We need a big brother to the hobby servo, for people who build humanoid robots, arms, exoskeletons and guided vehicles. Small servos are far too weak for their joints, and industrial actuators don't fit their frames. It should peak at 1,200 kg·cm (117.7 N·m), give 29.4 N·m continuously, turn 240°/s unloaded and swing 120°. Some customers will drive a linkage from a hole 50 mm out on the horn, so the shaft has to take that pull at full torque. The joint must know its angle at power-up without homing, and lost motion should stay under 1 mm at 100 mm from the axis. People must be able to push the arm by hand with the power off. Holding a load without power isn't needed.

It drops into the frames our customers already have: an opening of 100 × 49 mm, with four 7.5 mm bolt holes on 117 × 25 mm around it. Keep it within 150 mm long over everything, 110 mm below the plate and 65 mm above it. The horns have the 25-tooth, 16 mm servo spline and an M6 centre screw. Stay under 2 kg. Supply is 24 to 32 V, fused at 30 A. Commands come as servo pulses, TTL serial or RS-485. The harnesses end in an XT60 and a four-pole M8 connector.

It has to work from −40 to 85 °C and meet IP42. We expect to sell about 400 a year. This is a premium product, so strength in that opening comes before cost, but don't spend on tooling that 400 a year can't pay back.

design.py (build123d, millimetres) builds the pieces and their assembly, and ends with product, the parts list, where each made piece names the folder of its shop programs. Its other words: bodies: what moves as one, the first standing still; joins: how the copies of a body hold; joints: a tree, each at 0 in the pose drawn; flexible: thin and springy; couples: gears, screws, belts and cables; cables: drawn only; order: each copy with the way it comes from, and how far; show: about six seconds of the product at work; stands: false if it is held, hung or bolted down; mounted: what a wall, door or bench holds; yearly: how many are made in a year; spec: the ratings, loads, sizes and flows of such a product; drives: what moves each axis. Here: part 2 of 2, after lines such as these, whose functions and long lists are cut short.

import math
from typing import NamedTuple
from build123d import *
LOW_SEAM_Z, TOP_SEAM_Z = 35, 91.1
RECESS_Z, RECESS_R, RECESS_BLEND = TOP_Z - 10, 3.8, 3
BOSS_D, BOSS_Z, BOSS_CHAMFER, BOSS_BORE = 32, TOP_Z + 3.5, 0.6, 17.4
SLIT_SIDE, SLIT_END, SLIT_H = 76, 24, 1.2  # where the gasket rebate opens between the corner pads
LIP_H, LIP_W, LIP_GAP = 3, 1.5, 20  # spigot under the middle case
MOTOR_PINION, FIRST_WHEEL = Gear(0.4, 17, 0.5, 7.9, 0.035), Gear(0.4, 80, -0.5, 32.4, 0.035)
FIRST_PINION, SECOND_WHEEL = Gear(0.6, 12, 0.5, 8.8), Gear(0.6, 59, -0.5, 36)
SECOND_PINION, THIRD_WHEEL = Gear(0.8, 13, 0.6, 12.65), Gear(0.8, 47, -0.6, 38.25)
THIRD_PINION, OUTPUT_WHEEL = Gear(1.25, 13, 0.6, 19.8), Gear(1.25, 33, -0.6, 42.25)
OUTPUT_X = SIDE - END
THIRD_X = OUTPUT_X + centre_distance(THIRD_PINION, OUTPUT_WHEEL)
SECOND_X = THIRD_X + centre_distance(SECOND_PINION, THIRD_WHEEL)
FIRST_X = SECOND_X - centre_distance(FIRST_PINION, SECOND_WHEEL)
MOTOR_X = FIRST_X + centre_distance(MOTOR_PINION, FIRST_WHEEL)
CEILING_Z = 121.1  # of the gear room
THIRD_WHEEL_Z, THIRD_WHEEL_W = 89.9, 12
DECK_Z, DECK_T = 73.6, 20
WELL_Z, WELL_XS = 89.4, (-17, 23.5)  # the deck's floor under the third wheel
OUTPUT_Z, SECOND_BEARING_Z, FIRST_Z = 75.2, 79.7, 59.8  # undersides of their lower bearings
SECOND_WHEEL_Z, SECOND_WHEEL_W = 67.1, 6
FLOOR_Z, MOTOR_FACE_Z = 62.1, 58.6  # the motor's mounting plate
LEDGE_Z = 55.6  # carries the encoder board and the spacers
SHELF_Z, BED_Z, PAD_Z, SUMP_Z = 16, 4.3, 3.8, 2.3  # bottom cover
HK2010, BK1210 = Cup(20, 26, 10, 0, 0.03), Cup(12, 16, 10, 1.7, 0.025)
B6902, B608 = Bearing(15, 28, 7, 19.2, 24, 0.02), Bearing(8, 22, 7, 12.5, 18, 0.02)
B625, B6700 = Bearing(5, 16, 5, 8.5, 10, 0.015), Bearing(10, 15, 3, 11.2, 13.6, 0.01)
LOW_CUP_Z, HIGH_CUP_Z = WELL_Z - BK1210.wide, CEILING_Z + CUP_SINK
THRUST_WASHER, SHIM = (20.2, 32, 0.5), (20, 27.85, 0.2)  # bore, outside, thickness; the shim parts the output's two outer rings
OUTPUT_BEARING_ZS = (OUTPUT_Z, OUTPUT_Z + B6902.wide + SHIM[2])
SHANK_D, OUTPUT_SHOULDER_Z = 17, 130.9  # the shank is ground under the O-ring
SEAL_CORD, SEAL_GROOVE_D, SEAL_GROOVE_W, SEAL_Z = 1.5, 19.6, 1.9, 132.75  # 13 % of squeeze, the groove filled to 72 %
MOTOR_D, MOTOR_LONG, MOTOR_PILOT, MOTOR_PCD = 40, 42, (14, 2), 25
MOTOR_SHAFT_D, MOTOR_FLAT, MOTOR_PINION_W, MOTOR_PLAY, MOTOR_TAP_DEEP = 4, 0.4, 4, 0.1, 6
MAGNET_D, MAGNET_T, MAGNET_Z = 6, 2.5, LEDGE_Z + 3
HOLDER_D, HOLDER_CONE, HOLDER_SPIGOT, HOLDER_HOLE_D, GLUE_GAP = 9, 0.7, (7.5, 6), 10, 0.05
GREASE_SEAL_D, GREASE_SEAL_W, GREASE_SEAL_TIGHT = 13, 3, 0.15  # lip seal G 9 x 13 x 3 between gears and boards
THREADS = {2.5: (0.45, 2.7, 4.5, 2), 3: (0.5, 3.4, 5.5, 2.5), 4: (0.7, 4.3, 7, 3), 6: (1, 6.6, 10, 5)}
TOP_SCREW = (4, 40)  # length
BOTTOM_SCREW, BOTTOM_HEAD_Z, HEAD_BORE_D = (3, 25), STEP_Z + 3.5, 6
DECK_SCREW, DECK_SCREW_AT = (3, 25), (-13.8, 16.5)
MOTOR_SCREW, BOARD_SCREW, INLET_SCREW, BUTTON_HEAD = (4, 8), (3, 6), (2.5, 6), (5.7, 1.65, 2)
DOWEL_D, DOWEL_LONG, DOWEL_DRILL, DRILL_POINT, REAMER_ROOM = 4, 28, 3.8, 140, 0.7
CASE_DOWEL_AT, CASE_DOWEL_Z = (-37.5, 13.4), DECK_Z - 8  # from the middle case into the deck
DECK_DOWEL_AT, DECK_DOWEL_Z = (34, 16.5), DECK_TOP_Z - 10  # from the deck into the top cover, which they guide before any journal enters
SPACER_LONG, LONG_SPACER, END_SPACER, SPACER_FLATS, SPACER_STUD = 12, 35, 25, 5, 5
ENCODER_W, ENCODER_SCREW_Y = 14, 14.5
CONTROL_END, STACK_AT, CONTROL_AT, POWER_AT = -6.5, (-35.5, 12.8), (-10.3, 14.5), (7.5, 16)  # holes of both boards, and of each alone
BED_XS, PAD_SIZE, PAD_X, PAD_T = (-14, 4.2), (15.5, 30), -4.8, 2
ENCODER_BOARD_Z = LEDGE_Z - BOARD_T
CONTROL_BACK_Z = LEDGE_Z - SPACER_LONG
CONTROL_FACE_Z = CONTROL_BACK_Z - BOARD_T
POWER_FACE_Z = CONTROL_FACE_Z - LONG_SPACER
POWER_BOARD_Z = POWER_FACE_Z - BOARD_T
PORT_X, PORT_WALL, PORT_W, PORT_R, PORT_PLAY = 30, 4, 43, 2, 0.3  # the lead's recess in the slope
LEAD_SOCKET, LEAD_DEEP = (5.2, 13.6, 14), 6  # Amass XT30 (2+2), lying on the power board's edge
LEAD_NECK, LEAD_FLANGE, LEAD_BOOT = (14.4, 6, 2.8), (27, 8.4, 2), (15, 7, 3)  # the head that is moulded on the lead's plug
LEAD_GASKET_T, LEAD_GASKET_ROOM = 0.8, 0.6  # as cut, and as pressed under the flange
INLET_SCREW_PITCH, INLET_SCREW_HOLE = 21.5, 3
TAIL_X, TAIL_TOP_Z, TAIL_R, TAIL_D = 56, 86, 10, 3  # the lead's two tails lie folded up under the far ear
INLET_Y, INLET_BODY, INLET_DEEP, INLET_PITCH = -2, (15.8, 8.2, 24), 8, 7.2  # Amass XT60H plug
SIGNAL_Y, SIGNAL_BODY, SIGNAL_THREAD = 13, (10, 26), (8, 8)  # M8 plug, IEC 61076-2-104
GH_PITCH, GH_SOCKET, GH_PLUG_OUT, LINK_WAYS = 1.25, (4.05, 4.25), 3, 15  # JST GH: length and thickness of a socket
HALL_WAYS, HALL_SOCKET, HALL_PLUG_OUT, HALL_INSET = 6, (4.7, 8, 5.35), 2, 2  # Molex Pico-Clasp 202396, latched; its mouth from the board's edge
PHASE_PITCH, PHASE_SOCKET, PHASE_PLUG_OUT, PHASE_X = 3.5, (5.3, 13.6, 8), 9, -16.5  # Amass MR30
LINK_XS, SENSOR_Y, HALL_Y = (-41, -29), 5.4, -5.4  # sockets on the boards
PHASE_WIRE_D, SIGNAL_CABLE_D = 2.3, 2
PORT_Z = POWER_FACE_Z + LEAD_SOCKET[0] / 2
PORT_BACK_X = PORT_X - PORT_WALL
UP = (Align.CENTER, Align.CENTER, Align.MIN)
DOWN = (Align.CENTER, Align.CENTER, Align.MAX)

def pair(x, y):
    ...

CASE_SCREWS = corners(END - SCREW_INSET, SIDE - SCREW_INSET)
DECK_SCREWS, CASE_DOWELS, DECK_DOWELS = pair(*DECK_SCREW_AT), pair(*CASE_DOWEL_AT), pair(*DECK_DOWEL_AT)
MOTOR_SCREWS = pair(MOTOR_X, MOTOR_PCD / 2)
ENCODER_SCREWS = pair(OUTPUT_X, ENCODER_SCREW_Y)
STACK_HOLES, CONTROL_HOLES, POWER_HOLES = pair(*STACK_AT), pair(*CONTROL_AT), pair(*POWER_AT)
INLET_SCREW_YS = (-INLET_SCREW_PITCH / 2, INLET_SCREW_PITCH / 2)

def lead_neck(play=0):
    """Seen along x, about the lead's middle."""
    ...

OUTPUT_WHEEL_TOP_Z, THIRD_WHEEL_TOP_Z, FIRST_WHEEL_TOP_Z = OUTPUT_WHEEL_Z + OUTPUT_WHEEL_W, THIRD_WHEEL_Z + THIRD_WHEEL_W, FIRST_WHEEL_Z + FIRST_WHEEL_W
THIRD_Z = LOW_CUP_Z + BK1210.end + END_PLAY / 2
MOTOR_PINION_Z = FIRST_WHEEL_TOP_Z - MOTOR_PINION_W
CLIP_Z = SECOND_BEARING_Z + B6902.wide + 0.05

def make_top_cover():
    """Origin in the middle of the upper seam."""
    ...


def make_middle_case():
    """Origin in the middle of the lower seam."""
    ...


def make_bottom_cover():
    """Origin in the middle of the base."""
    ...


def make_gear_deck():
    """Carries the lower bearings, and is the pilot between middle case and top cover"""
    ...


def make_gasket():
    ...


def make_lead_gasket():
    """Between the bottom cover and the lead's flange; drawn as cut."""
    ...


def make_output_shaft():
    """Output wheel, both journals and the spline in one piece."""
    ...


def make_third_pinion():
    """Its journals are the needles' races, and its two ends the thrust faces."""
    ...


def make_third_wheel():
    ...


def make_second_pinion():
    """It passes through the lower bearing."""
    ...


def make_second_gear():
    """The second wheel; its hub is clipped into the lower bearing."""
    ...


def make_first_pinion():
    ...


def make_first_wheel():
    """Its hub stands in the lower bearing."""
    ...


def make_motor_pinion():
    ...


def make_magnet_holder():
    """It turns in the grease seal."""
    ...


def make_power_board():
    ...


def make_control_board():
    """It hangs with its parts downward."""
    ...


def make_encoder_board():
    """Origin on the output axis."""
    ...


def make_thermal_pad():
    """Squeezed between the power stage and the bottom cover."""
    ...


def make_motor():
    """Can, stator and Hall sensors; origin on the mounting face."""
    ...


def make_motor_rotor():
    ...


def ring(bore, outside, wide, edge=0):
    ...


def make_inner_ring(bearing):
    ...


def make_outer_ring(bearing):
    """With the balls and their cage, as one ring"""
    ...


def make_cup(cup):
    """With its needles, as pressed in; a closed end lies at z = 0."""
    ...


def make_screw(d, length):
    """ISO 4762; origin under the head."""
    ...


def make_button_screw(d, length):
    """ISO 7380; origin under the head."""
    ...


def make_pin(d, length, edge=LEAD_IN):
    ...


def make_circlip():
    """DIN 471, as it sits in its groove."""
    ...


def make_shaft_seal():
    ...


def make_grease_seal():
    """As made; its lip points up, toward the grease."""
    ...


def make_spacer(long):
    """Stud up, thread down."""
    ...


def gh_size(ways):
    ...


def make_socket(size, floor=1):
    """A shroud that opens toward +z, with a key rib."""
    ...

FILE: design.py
def make_plug(size, out, floor=1):
    """Drawn as it sits in its socket."""
    thick, wide, high = size
    with BuildPart() as plug:
        with Locations((0, 0, floor)):
            Box(thick - 1.2, wide - 1.2, high - floor, align=UP)
        with Locations((thick / 2 - 0.6, 0, 0)):
            Box(1, 1, high, align=UP, mode=Mode.SUBTRACT)
        with Locations((0, 0, high)):
            Box(thick - 0.4, wide - 0.6, out, align=UP)
    return plug.part


def make_lead_plug():
    """Drawn as it sits in its socket; the neck fills the cover's window, and the flange closes it and takes the lead's pull."""
    high = LEAD_SOCKET[2]
    wall = Plane.XY.offset(high + PORT_PLAY + PORT_WALL + LEAD_GASKET_ROOM).rotated((0, 0, 90))
    with BuildPart() as plug:
        add(make_plug(LEAD_SOCKET, PORT_PLAY, high - LEAD_DEEP))
        extrude(wall * lead_neck(), amount=-PORT_WALL - LEAD_GASKET_ROOM)
        with BuildSketch(wall):
            RectangleRounded(*LEAD_FLANGE[:2], LEAD_NECK[2])
            with GridLocations(INLET_SCREW_PITCH, 0, 2, 1):
                Circle(INLET_SCREW_HOLE / 2, mode=Mode.SUBTRACT)
        extrude(amount=LEAD_FLANGE[2])
        with BuildSketch(wall.offset(LEAD_FLANGE[2])):
            RectangleRounded(*LEAD_BOOT[:2], LEAD_NECK[2])
        extrude(amount=LEAD_BOOT[2])
    return plug.part


def make_supply_inlet():
    """Origin in the mouth of the keyed shroud, which opens toward +z."""
    wide, thick, long = INLET_BODY
    with BuildPart() as inlet:
        with BuildSketch() as body:
            Rectangle(thick, wide)
            chamfer(body.vertices().group_by(Axis.Y)[-1], 2.5)
        extrude(amount=-long)
        with BuildSketch():
            add(body.sketch)
            offset(amount=-0.8, kind=Kind.INTERSECTION)
        extrude(amount=-INLET_DEEP, mode=Mode.SUBTRACT)
        with Locations((0, 0, -1)), GridLocations(0, INLET_PITCH, 1, 2):
            Cylinder(1.75, INLET_DEEP, align=DOWN)
    return inlet.part


def make_signal_inlet():
    """Origin in its mouth; the four pins point to +z."""
    (body_d, body_long), (d, long) = SIGNAL_BODY, SIGNAL_THREAD
    with BuildPart() as inlet:
        with Locations((0, 0, -long)):
            Cylinder(body_d / 2, body_long, align=DOWN)
        chamfer(inlet.edges().group_by(Axis.Z)[0], 2)
        Cylinder(d / 2, long, align=DOWN)
        with BuildSketch():
            Circle(d / 2 - 1.1)
            with Locations(*pair(1.45, 1.1), *pair(-0.5, 1.7)):
                Circle(0.5, mode=Mode.SUBTRACT)
        extrude(amount=-6, mode=Mode.SUBTRACT)
    return inlet.part


# ================================================================ places

def meshing(driver, turned_by, gear, toward):
    """The turn that lays a gear's gaps on its neighbour's teeth."""
    return (toward + 180 - (180 - (toward - turned_by) * driver.teeth) / gear.teeth) % (360 / gear.teeth)


THIRD_TURN = meshing(OUTPUT_WHEEL, 0, THIRD_PINION, 0)
SECOND_TURN = meshing(THIRD_WHEEL, THIRD_TURN, SECOND_PINION, 0)
FIRST_TURN = meshing(SECOND_WHEEL, SECOND_TURN, FIRST_PINION, 180)
MOTOR_TURN = meshing(FIRST_WHEEL, FIRST_TURN, MOTOR_PINION, 0)
MOTOR_BACK_Z = MOTOR_FACE_Z - MOTOR_LONG
GH_LONG, GH_THICK = GH_SOCKET
GH_REACH = GH_LONG + GH_PLUG_OUT


def on_axis(x, z, turn=0):
    return Location((x, 0, z), (0, 0, turn))


def upside_down(x, y, z):
    return Location((x, y, z), (180, 0, 0))


def along_x(x, y, z):
    return Location((x, y, z), (0, 90, 0))


SENSOR_SOCKETS = [  # on the encoder board, then its mate on the control board
    along_x(OUTPUT_X + ENCODER_W / 2 - 1 - GH_LONG, SENSOR_Y, ENCODER_BOARD_Z - GH_THICK / 2),
    along_x(CONTROL_END - 3 - GH_LONG, SENSOR_Y, CONTROL_FACE_Z - GH_THICK / 2)]
HALL_SOCKET_AT = along_x(CONTROL_END - HALL_INSET - HALL_SOCKET[2], HALL_Y, CONTROL_FACE_Z - HALL_SOCKET[0] / 2)
LINK_SOCKETS = [Location((LINK_XS[0], 0, POWER_FACE_Z)), upside_down(LINK_XS[1], 0, CONTROL_FACE_Z)]
LEAD_SOCKET_AT = along_x(PORT_BACK_X - PORT_PLAY - LEAD_SOCKET[2], 0, PORT_Z)
PHASE_SOCKET_AT = Location((PHASE_X, 0, POWER_FACE_Z))

if __name__ == "__main__":
    gasket, cup, dowel, button = make_gasket(), make_cup(BK1210), make_pin(DOWEL_D, DOWEL_LONG), make_button_screw(*BOARD_SCREW)
    inner = {b: make_inner_ring(b) for b in (B6902, B608, B625, B6700)}
    outer = {b: make_outer_ring(b) for b in inner}
    screw = {s: make_screw(*s) for s in (TOP_SCREW, BOTTOM_SCREW, MOTOR_SCREW, BOARD_SCREW, INLET_SCREW, DECK_SCREW)}
    spacer = {long: make_spacer(long) for long in (SPACER_LONG, LONG_SPACER, END_SPACER)}
    assembly = Compound(children=[
        Location((0, 0, LOW_SEAM_Z)) * make_middle_case(),  # Middle case-1
        Location((0, 0, TOP_SEAM_Z)) * make_top_cover(),  # Top cover-1
        Location((0, 0, 0)) * make_bottom_cover(),  # Bottom cover-1
        on_axis(OUTPUT_X, OUTPUT_Z) * make_output_shaft(),  # Output shaft-1
        *[Location((x, y, RECESS_Z)) * screw[TOP_SCREW] for x, y in CASE_SCREWS],  # Top screw
        *[Location((0, 0, z - SLIT_H)) * gasket for z in (LOW_SEAM_Z, TOP_SEAM_Z)],  # Gasket
        Location((0, 0, DECK_Z)) * make_gear_deck(),  # Gear deck-1
        on_axis(THIRD_X, THIRD_Z, THIRD_TURN) * make_third_pinion(),  # Third pinion-1
        on_axis(THIRD_X, THIRD_WHEEL_Z, THIRD_TURN) * make_third_wheel(),  # Third wheel-1
        on_axis(SECOND_X, SECOND_WHEEL_Z, SECOND_TURN) * make_second_pinion(),  # Second pinion-1
        on_axis(SECOND_X, SECOND_WHEEL_Z, SECOND_TURN) * make_second_gear(),  # Second gear-1
        on_axis(SECOND_X, CLIP_Z) * make_circlip(),  # Circlip-1
        on_axis(FIRST_X, FIRST_Z, FIRST_TURN) * make_first_pinion(),  # First pinion-1
        on_axis(FIRST_X, FIRST_Z, FIRST_TURN) * make_first_wheel(),  # First wheel-1
        on_axis(MOTOR_X, MOTOR_PINION_Z, MOTOR_TURN) * make_motor_pinion(),  # Motor pinion-1
        on_axis(MOTOR_X, MOTOR_FACE_Z) * make_motor(),  # Motor-1
        on_axis(MOTOR_X, MOTOR_FACE_Z, MOTOR_TURN) * make_motor_rotor(),  # Motor rotor-1
        on_axis(OUTPUT_X, HIGH_CUP_Z) * make_cup(HK2010),  # Output needle bearing-1
        *[on_axis(OUTPUT_X, z) * outer[B6902] for z in OUTPUT_BEARING_ZS],  # Output bearing
        *[on_axis(OUTPUT_X, z) * inner[B6902] for z in OUTPUT_BEARING_ZS],  # Output bearing inner ring
        on_axis(OUTPUT_X, OUTPUT_Z + B6902.wide) * ring(*SHIM),  # Bearing shim-1
        on_axis(OUTPUT_X, OUTPUT_WHEEL_TOP_Z) * ring(*THRUST_WASHER),  # Thrust washer-1
        *[at * cup for at in (on_axis(THIRD_X, LOW_CUP_Z), upside_down(THIRD_X, 0, HIGH_CUP_Z + BK1210.wide))],  # Third needle bearing
        on_axis(SECOND_X, SECOND_BEARING_Z) * outer[B6902],  # Second lower bearing-1
        on_axis(SECOND_X, SECOND_BEARING_Z) * inner[B6902],  # Second lower bearing inner ring-1
        on_axis(SECOND_X, CEILING_Z) * outer[B608],  # Second upper bearing-1
        on_axis(SECOND_X, CEILING_Z) * inner[B608],  # Second upper bearing inner ring-1
        on_axis(FIRST_X, FIRST_Z) * outer[B6700],  # First lower bearing-1
        on_axis(FIRST_X, FIRST_Z) * inner[B6700],  # First lower bearing inner ring-1
        on_axis(FIRST_X, DECK_Z) * outer[B625],  # First bearing-1
        on_axis(FIRST_X, DECK_Z) * inner[B625],  # First bearing inner ring-1
        on_axis(OUTPUT_X, SEAL_Z) * make_shaft_seal(),  # Shaft seal-1
        on_axis(OUTPUT_X, DECK_Z - GREASE_SEAL_W) * make_grease_seal(),  # Grease seal-1
        on_axis(OUTPUT_X, MAGNET_Z) * make_magnet_holder(),  # Magnet holder-1
        on_axis(OUTPUT_X, MAGNET_Z) * make_pin(MAGNET_D, MAGNET_T, 0.15),  # Magnet-1
        *[Location((x, y, z)) * dowel for places, z in ((CASE_DOWELS, CASE_DOWEL_Z), (DECK_DOWELS, DECK_DOWEL_Z)) for x, y in places],  # Dowel
        *[Location((x, y, WELL_Z)) * screw[DECK_SCREW] for x, y in DECK_SCREWS],  # Deck screw
        *[Location((x, y, FLOOR_Z)) * screw[MOTOR_SCREW] for x, y in MOTOR_SCREWS],  # Motor screw
        *[upside_down(x, y, BOTTOM_HEAD_Z) * screw[BOTTOM_SCREW] for x, y in CASE_SCREWS],  # Bottom screw
        on_axis(OUTPUT_X, ENCODER_BOARD_Z) * make_encoder_board(),  # Encoder board-1
        upside_down(0, 0, CONTROL_BACK_Z) * make_control_board(),  # Control board-1
        Location((0, 0, POWER_BOARD_Z)) * make_power_board(),  # Power board-1
        Location((PAD_X, 0, PAD_Z)) * make_thermal_pad(),  # Thermal pad-1
        *[Location((x, y, LEDGE_Z)) * spacer[SPACER_LONG] for x, y in STACK_HOLES + CONTROL_HOLES],  # Spacer
        *[Location((x, y, CONTROL_FACE_Z)) * spacer[LONG_SPACER] for x, y in STACK_HOLES],  # Long spacer
        *[Location((x, y, LOW_SEAM_Z - LIP_H)) * spacer[END_SPACER] for x, y in POWER_HOLES],  # End spacer
        *[upside_down(x, y, ENCODER_BOARD_Z) * screw[BOARD_SCREW] for x, y in ENCODER_SCREWS],  # Board screw
        *[upside_down(x, y, CONTROL_FACE_Z) * screw[BOARD_SCREW] for x, y in CONTROL_HOLES],  # Board screw
        *[upside_down(x, y, POWER_BOARD_Z) * button for x, y in STACK_HOLES + POWER_HOLES],  # Button screw
        *[at * make_socket(gh_size(5)) for at in SENSOR_SOCKETS],  # Sensor socket
        *[at * make_plug(gh_size(5), GH_PLUG_OUT) for at in SENSOR_SOCKETS],  # Sensor plug
        HALL_SOCKET_AT * make_socket(HALL_SOCKET),  # Hall socket-1
        HALL_SOCKET_AT * make_plug(HALL_SOCKET, HALL_PLUG_OUT),  # Hall plug-1
        *[at * make_socket(gh_size(LINK_WAYS)) for at in LINK_SOCKETS],  # Link socket
        *[at * make_plug(gh_size(LINK_WAYS), GH_PLUG_OUT) for at in LINK_SOCKETS],  # Link plug
        PHASE_SOCKET_AT * make_socket(PHASE_SOCKET),  # Phase socket-1
        PHASE_SOCKET_AT * make_plug(PHASE_SOCKET, PHASE_PLUG_OUT),  # Phase plug-1
        LEAD_SOCKET_AT * make_socket(LEAD_SOCKET, LEAD_SOCKET[2] - LEAD_DEEP),  # Lead socket-1
        LEAD_SOCKET_AT * make_lead_plug(),  # Lead plug-1
        along_x(PORT_X, 0, PORT_Z) * make_lead_gasket(),  # Lead gasket-1
        *[along_x(PORT_X + LEAD_GASKET_ROOM + LEAD_FLANGE[2], y, PORT_Z) * screw[INLET_SCREW] for y in INLET_SCREW_YS],  # Inlet screw
        Location((TAIL_X, INLET_Y, TAIL_TOP_Z)) * make_supply_inlet(),  # Supply inlet-1
        Location((TAIL_X, SIGNAL_Y, TAIL_TOP_Z)) * make_signal_inlet(),  # Signal inlet-1
    ])


# ================================================================ product

def copies(name, *numbers):
    return [f"{name}-{n}" for n in numbers]


def made(folder, material, finish):
    return {"folder": folder, "material": material, "finish": finish}


def iso4762(size, finish="blackened steel"):
    return {"bought": f"ISO4762 M{size[0]}x{size[1]}", "finish": finish}


def thread(male, d, z0, z1, y=0):
    return {"male": male, "d": d, "pitch": THREADS[d][0], "from": [0, y, z0], "to": [0, y, z1]}


def bought(name, material, finish, grams):
    return {"bought": name, "material": material, "finish": finish, "grams": grams}


def connector(name, grams, finish="ivory plastic"):
    return bought(name, "PA6", finish, grams)


def hexagon_spacer(long, grams):
    return {**bought(f"hexagon spacer M3 x {long}, male and female", ALUMINIUM, "aluminium", grams),
            "threads": [thread(True, BOARD_SCREW[0], 0, SPACER_STUD), thread(False, BOARD_SCREW[0], -long, BOARD_SCREW[1] - long)]}


def put(names, way, travel):
    return {"put": [names] if isinstance(names, str) else names, "from": way, "travel": travel}


def start(*names):
    return {"put": list(names)}


def bearing(name, n):
    return [f"{name} bearing-{n}", f"{name} bearing inner ring-{n}"]


def hinge(name, x, z, **more):
    return {"name": name, "type": "hinge", "on": "case", "moves": name, "at": [x, 0, z], "axis": [0, 0, 1], **more}


def mesh(follows, drive, pinion, wheel, between):
    return {"follows": follows, "drive": drive, "ratio": -wheel.teeth / pinion.teeth, "between": between}


def cable(d, finish, *points):
    return {"d": d, "finish": finish, "through": [["case", list(at), list(way)] for at, way in points]}


ABOVE, BELOW, OUT, BACK = [0, 0, 1], [0, 0, -1], [1, 0, 0], [-1, 0, 0]
ALUMINIUM, GEAR_STEEL, ANODISED = "aluminium 6061-T6", "case-hardening steel 16MnCr5", "#8c8c8e anodised aluminium"
TRAVEL, RATED_TORQUE, STALL_TORQUE, SPEED = 120, 29.4, 117.7, 240
MOTOR = f"brushless motor {MOTOR_D} x {MOTOR_LONG} with Hall sensors, 24 V, 370 rpm/V, 30 A and 0.77 N m peak"
THIN_BEARING = bought("ball bearing 6700, open, 10 x 15 x 3", "steel", "steel", 0.9)
LEAD = "lead with a moulded XT30 (2+2) plug, and tails to an XT60 plug, 30 A, and an M8 plug, 4 poles"


def motor_wall(y):
    return MOTOR_X - math.sqrt((MOTOR_D / 2) ** 2 - y ** 2)


def phase_lead(y, colour):
    """From the motor's rear end, over a service loop and down into the phase plug."""
    top, rise = POWER_FACE_Z + PHASE_SOCKET[2] + PHASE_PLUG_OUT, -2
    r, z = (rise - PHASE_X) / 2, MOTOR_BACK_Z + 3
    return cable(PHASE_WIRE_D, colour, ((motor_wall(y), y, z), BACK), ((rise, y, z + 7.5), ABOVE), ((rise, y, z + 8.5), ABOVE),
                 ((rise - r, y, z + 8.5 + r), BACK), ((PHASE_X, y, z + 8.5), BELOW), ((PHASE_X, y, top), BELOW))


def link_cable():
    """Flat, in one S between the two boards."""
    low, high = map(plug_end, LINK_SOCKETS)
    r, z = (high[0] - low[0]) / 2, (low[2] + high[2]) / 2
    return cable(1, "grey rubber", (low, ABOVE), ((low[0], 0, z - r), ABOVE), ((low[0] + r, 0, z), OUT), ((high[0], 0, z + r), ABOVE), (high, ABOVE))


def tail(y, end_y, plug_long, colour):
    """From the lead's head out under the step, and up along the far end to its plug."""
    return cable(TAIL_D, colour, ((PORT_X + LEAD_GASKET_ROOM + LEAD_FLANGE[2] + LEAD_BOOT[2], y, PORT_Z), OUT), ((TAIL_X - TAIL_R, y, PORT_Z), OUT),
                 ((TAIL_X, y, PORT_Z + TAIL_R), ABOVE), ((TAIL_X, end_y, TAIL_TOP_Z - plug_long), ABOVE))


def plug_end(socket, reach=GH_REACH):
    return tuple((socket * Location((0, 0, reach))).position)


ENCODER_END, SENSOR_END = map(plug_end, SENSOR_SOCKETS)
HALL_END = plug_end(HALL_SOCKET_AT, HALL_SOCKET[2] + HALL_PLUG_OUT)
LOOP_R = (ENCODER_END[2] - SENSOR_END[2]) / 2

product = {
    "name": "Kpower brushless servo",
    "yearly": 400,
    "pieces": {
        "Top cover": made("top_cover", ALUMINIUM, ANODISED),
        "Middle case": made("middle_case", ALUMINIUM, ANODISED),
        "Bottom cover": made("bottom_cover", ALUMINIUM, ANODISED),
        "Gear deck": made("gear_deck", ALUMINIUM, "aluminium"),
        "Output shaft": made("output_shaft", GEAR_STEEL, "steel"),
        "Third pinion": made("third_pinion", GEAR_STEEL, "steel"),
        "Third wheel": made("third_wheel", GEAR_STEEL, "steel"),
        "Second pinion": made("second_pinion", GEAR_STEEL, "steel"),
        "Second gear": made("second_gear", GEAR_STEEL, "steel"),
        "First pinion": made("first_pinion", GEAR_STEEL, "steel"),
        "First wheel": made("first_wheel", GEAR_STEEL, "steel"),
        "Motor pinion": made("motor_pinion", GEAR_STEEL, "steel"),
        "Magnet holder": made("magnet_holder", "brass C360", "brass"),
        "Gasket": made("gasket", "rubber NBR", "black rubber"),
        "Lead gasket": made("lead_gasket", "rubber NBR", "black rubber"),
        "Thermal pad": made("thermal_pad", "silicone", "light blue rubber"),
        "Power board": made("power_board", "FR4", "green"),
        "Control board": made("control_board", "FR4", "green"),
        "Encoder board": made("encoder_board", "FR4", "green"),
        "Motor": {"bought": MOTOR, "material": "steel", "finish": "black paint", "grams": 215,
                  "threads": [thread(False, MOTOR_SCREW[0], 0, -MOTOR_TAP_DEEP, y) for _, y in MOTOR_SCREWS]},
        "Motor rotor": {"bought": MOTOR, "material": "steel", "finish": "steel", "grams": 65},
        "Output needle bearing": bought("needle bearing HK 2010, drawn cup, 20 x 26 x 10", "steel", "steel", 12),
        "Third needle bearing": bought("needle bearing BK 1210, drawn cup with a closed end, 12 x 16 x 10", "steel", "steel", 5.2),
        "Output bearing": {"bought": "BEARING 6902", "grams": 12},  # pressed bearings have C3 clearance
        "Output bearing inner ring": {"bought": "BEARING 6902", "grams": 5},
        "Second lower bearing": {"bought": "BEARING 6902", "grams": 12},
        "Second lower bearing inner ring": {"bought": "BEARING 6902", "grams": 5},
        "Second upper bearing": {"bought": "BEARING 608"},
        "Second upper bearing inner ring": {"bought": "BEARING 608"},
        "First bearing": {"bought": "BEARING 625", "grams": 3.7},
        "First bearing inner ring": {"bought": "BEARING 625", "grams": 1.3},
        "First lower bearing": THIN_BEARING,
        "First lower bearing inner ring": {**THIN_BEARING, "grams": 0.5},
        "Bearing shim": bought("shim ring DIN 988 20 x 28 x 0.2", "spring steel", "steel", 0.5),
        "Thrust washer": bought("thrust washer 20 x 32 x 0.5, bronze mesh in PTFE", "PTFE", "dark grey plastic", 1),
        "Circlip": {**bought("circlip DIN 471 15 x 1", "spring steel", "blackened steel", 0.7), "flexible": True},
        "Shaft seal": {"bought": f"ORING {SHANK_D}x{SEAL_CORD}", "material": "rubber NBR"},  # like the gaskets, a compound for -40 C
        "Grease seal": bought(f"lip seal G {HOLDER_D} x {GREASE_SEAL_D} x {GREASE_SEAL_W}", "rubber NBR", "green rubber", 0.5),
        "Magnet": {"bought": f"MAGNET {MAGNET_D}x{MAGNET_T}"},  # N35H, magnetised across its diameter
        "Dowel": {"bought": f"ISO2338 {DOWEL_D}x{DOWEL_LONG}"},
        # Every screw goes in with medium thread-locker.
        "Top screw": iso4762(TOP_SCREW, "#55555a steel"),
        "Bottom screw": iso4762(BOTTOM_SCREW),
        "Deck screw": iso4762(DECK_SCREW),
        "Motor screw": iso4762(MOTOR_SCREW),
        "Board screw": iso4762(BOARD_SCREW),
        "Inlet screw": iso4762(INLET_SCREW),
        "Button screw": {"bought": f"ISO7380 M{BOARD_SCREW[0]}x{BOARD_SCREW[1]}", "finish": "blackened steel"},
        "Spacer": hexagon_spacer(SPACER_LONG, 0.7),
        "Long spacer": hexagon_spacer(LONG_SPACER, 2),
        "End spacer": hexagon_spacer(END_SPACER, 1.4),
        "Sensor socket": connector("JST GH connector, 5 ways", 0.2),
        "Sensor plug": connector("JST GH connector, 5 ways", 0.1),
        "Hall socket": connector(f"Molex Pico-Clasp connector, {HALL_WAYS} ways", 0.2),
        "Hall plug": connector(f"Molex Pico-Clasp connector, {HALL_WAYS} ways", 0.1),
        "Link socket": connector(f"JST GH connector, {LINK_WAYS} ways", 0.5),
        "Link plug": connector(f"JST GH connector, {LINK_WAYS} ways", 0.3),
        "Phase socket": connector("Amass MR30 connector, 3 poles, 30 A peak", 1.3, "yellow plastic"),
        "Phase plug": connector("Amass MR30 connector, 3 poles, 30 A peak", 1.6, "yellow plastic"),
        "Lead socket": connector("Amass XT30PW (2+2) connector, 30 A peak", 1.8, "black plastic"),
        "Lead plug": connector(LEAD, 3, "black plastic"),
        "Supply inlet": connector(LEAD, 4, "yellow plastic"),
        "Signal inlet": connector(LEAD, 5, "black plastic"),
    },
    "bodies": {
        "case": ["Middle case-1"],
        "output": ["Output shaft-1", "Magnet holder-1", "Magnet-1", "Thrust washer-1", *copies("Output bearing inner ring", 1, 2)],
        "third gear": ["Third pinion-1", "Third wheel-1"],
        "second gear": ["Second pinion-1", "Second gear-1", "Circlip-1", "Second lower bearing inner ring-1", "Second upper bearing inner ring-1"],
        "first gear": ["First pinion-1", "First wheel-1", "First lower bearing inner ring-1", "First bearing inner ring-1"],
        "rotor": ["Motor rotor-1", "Motor pinion-1"],
    },
    "joins": [
        ["Third wheel-1", "Third pinion-1", "press"], ["Second gear-1", "Second pinion-1", "press"], ["First wheel-1", "First pinion-1", "press"],
        ["Motor pinion-1", "Motor rotor-1", "glue"],
        *[[part, "Middle case-1", "press"] for part in ("First lower bearing-1", "Grease seal-1", *copies("Dowel", 1, 2))],
        *[[part, "Gear deck-1", "press"] for part in
          ("First bearing-1", "Second lower bearing-1", "Third needle bearing-1", *copies("Output bearing", 1, 2), *copies("Dowel", 3, 4))],
        *[[part, "Top cover-1", "press"] for part in ("Second upper bearing-1", "Third needle bearing-2", "Output needle bearing-1")],
        ["Magnet holder-1", "Output shaft-1", "glue"], ["Magnet-1", "Magnet holder-1", "glue"],
        ["Sensor socket-1", "Encoder board-1", "solder"],
        *[[socket, "Control board-1", "solder"] for socket in ("Sensor socket-2", "Hall socket-1", "Link socket-2")],
        *[[socket, "Power board-1", "solder"] for socket in ("Link socket-1", "Phase socket-1", "Lead socket-1")],
    ],
    "joints": [
        hinge("output", OUTPUT_X, BOSS_Z, range=[-TRAVEL / 2, TRAVEL / 2]),
        hinge("third gear", THIRD_X, THIRD_WHEEL_TOP_Z),
        hinge("second gear", SECOND_X, THIRD_WHEEL_Z),
        hinge("first gear", FIRST_X, FIRST_WHEEL_TOP_Z),
        hinge("rotor", MOTOR_X, MOTOR_FACE_Z),
    ],
    "couples": [
        mesh("third gear", "output", THIRD_PINION, OUTPUT_WHEEL, ["Third pinion-1", "Output shaft-1"]),
        mesh("second gear", "third gear", SECOND_PINION, THIRD_WHEEL, ["Second pinion-1", "Third wheel-1"]),
        mesh("first gear", "second gear", FIRST_PINION, SECOND_WHEEL, ["First pinion-1", "Second gear-1"]),
        mesh("rotor", "first gear", MOTOR_PINION, FIRST_WHEEL, ["Motor pinion-1", "First wheel-1"]),
    ],
    # 0.77 N m x 212.3 x 0.87 (meshes, bearings and seals) = 142 N m at 30 A. The controller measures each phase's current both ways,
    # and limits the torque to the stall figure, driving or braking, and the travel to its range.
    "drives": [{"joint": "output", "by": ["Motor-1", "Motor rotor-1"], "rated": RATED_TORQUE, "peak": STALL_TORQUE, "speed": SPEED, "brake": False}],
    # Rails:  24 to 32 V, 30 A peak, from the host's battery, fuse and contactor (which is the stop circuit), by the supply inlet and the lead to the power board
    #         10 V, 0.2 A, from the power board's step-down converter: gate drivers and the 5 V regulator
    #         5 V, 0.1 A, from that regulator: three current amplifiers, the comparators, and by the link cable the control board and the Hall sensors
    #         3.3 V, 0.08 A, from the control board's regulator: controller, transceiver and encoder
    # Motor:  six 80 V MOSFETs and three shunts on the power board, by three phase leads; its Hall sensors to the control board by the Hall cable
    #         Comparators wired straight to the shunts turn the gate drivers off at too high a current, without the controller
    # Encoder: SSI to the control board by the encoder cable.  No brake, no fan.
    # Commands: RS-485 on A and B, or pulses or TTL serial on A, by the signal inlet, the lead, the power board and the link cable
    "cables": [
        tail(-5, INLET_Y - INLET_PITCH / 2, INLET_BODY[2], "red rubber"),  # 14 AWG
        tail(0, INLET_Y + INLET_PITCH / 2, INLET_BODY[2], "black rubber"),
        tail(5, SIGNAL_Y, SIGNAL_BODY[1] + SIGNAL_THREAD[1], "grey rubber"),
        *[phase_lead(y, f"{colour} rubber") for y, colour in ((-PHASE_PITCH, "blue"), (0, "yellow"), (PHASE_PITCH, "green"))],
        cable(SIGNAL_CABLE_D, "grey rubber", ((motor_wall(-9), -9, MOTOR_BACK_Z + 8), BACK), ((HALL_END[0] + LOOP_R, -7.5, HALL_END[2] - LOOP_R - 1), ABOVE), (HALL_END, BACK)),
        cable(SIGNAL_CABLE_D, "white rubber", (ENCODER_END, OUT), ((SENSOR_END[0], *ENCODER_END[1:]), OUT),
              ((SENSOR_END[0] + LOOP_R, SENSOR_Y, SENSOR_END[2] + LOOP_R), BELOW), (SENSOR_END, BACK)),
        link_cable(),
    ],
    # Teeth, needles and both seals are greased as they go in; the grease is not drawn
    "order": [
        start("Middle case-1"),
        put([*bearing("First lower", 1), "Grease seal-1", *copies("Dowel", 1, 2)], ABOVE, 35),
        {"group": "motor", "steps": [start("Motor-1", "Motor rotor-1"), put("Motor pinion-1", ABOVE, 15)]},
        put("@motor", BELOW, 60),
        put(copies("Motor screw", 1, 2), ABOVE, 40),
        {"group": "first gear", "steps": [start("First wheel-1"), put("First pinion-1", ABOVE, 15)]},
        put("@first gear", ABOVE, 40),
        {"group": "second gear", "steps": [start("Second gear-1"), put("Second pinion-1", ABOVE, 30)]},
        {"group": "deck", "steps": [
            start("Gear deck-1"), put(bearing("First", 1), BELOW, 10), put(["Third needle bearing-1", *copies("Dowel", 3, 4)], ABOVE, 20),
            *[put(parts, ABOVE, 25) for parts in (bearing("Output", 1), "Bearing shim-1", bearing("Output", 2), bearing("Second lower", 1))],
            put("@second gear", BELOW, 60), put("Circlip-1", ABOVE, 45)]},
        put("@deck", ABOVE, 35),
        put(copies("Deck screw", 1, 2), ABOVE, 35),
        {"group": "third gear", "steps": [start("Third wheel-1"), put("Third pinion-1", ABOVE, 25)]},
        put("@third gear", ABOVE, 50),
        {"group": "output", "steps": [start("Output shaft-1"), put("Magnet holder-1", BELOW, 12), put("Magnet-1", BELOW, 8), put("Thrust washer-1", ABOVE, 35)]},
        put("@output", ABOVE, 75),
        put("Gasket-2", ABOVE, 65),
        {"group": "top cover", "steps": [
            start("Top cover-1"), put("Shaft seal-1", ABOVE, 8),
            *[put(parts, BELOW, 45) for parts in ("Output needle bearing-1", "Third needle bearing-2", bearing("Second upper", 1))]]},
        put("@top cover", ABOVE, 65),
        put(copies("Top screw", 1, 2, 3, 4), ABOVE, 55),

        {"group": "encoder", "steps": [start("Encoder board-1"), put("Sensor socket-1", BELOW, 10), put("Sensor plug-1", OUT, 10)]},
        put("@encoder", BELOW, 50),
        put([*copies("Board screw", 1, 2), *copies("Spacer", 1, 2, 3, 4)], BELOW, 50),
        {"group": "control", "steps": [start("Control board-1"), put(["Sensor socket-2", "Hall socket-1", "Link socket-2"], BELOW, 10)]},
        put("@control", BELOW, 35),
        put([*copies("Board screw", 3, 4), *copies("Long spacer", 1, 2), *copies("End spacer", 1, 2)], BELOW, 45),
        {"put": ["Sensor plug-2", "Hall plug-1"], "path": [[5, 0, 0], [0, 0, -40]]},
        put("Link plug-2", BELOW, 35),
        {"group": "power", "steps": [start("Power board-1"), put(["Link socket-1", "Phase socket-1", "Lead socket-1"], ABOVE, 10)]},
        put("@power", BELOW, 30),
        put(copies("Button screw", 1, 2, 3, 4), BELOW, 15),
        {"put": ["Link plug-1"], "path": [[0, 0, 5], [-20, 0, 0]]},
        {"put": ["Phase plug-1"], "path": [[0, 0, 7.5], [0, -40, 0]]},
        {"group": "bottom cover", "steps": [start("Bottom cover-1"), put("Thermal pad-1", ABOVE, 35), put("Gasket-1", ABOVE, 10)]},
        put("@bottom cover", BELOW, 40),
        put(copies("Bottom screw", 1, 2, 3, 4), BELOW, 45),
        put("Lead gasket-1", OUT, 35),
        put(["Lead plug-1", "Supply inlet-1", "Signal inlet-1"], OUT, 35),
        put(copies("Inlet screw", 1, 2), OUT, 25),
    ],
    "show": [
        {"move": {"output": TRAVEL / 2}, "seconds": 1.2},
        {"move": {"output": -TRAVEL / 2}, "seconds": 2},
        {"move": {"output": TRAVEL / 4}, "seconds": 1.6},
        {"move": {"output": 0}, "seconds": 1.2},
    ],
    "stands": False,
    "mounted": ["Top cover-1"],
    "spec": {
        "size": [135, 48, None], "grams": 1700, "volts": 24, "ip": 42, "mates": [["Output shaft-1", "M6"]],
        "loads": [{"joint": "output", "newton_metres": STALL_TORQUE}],
    },
}
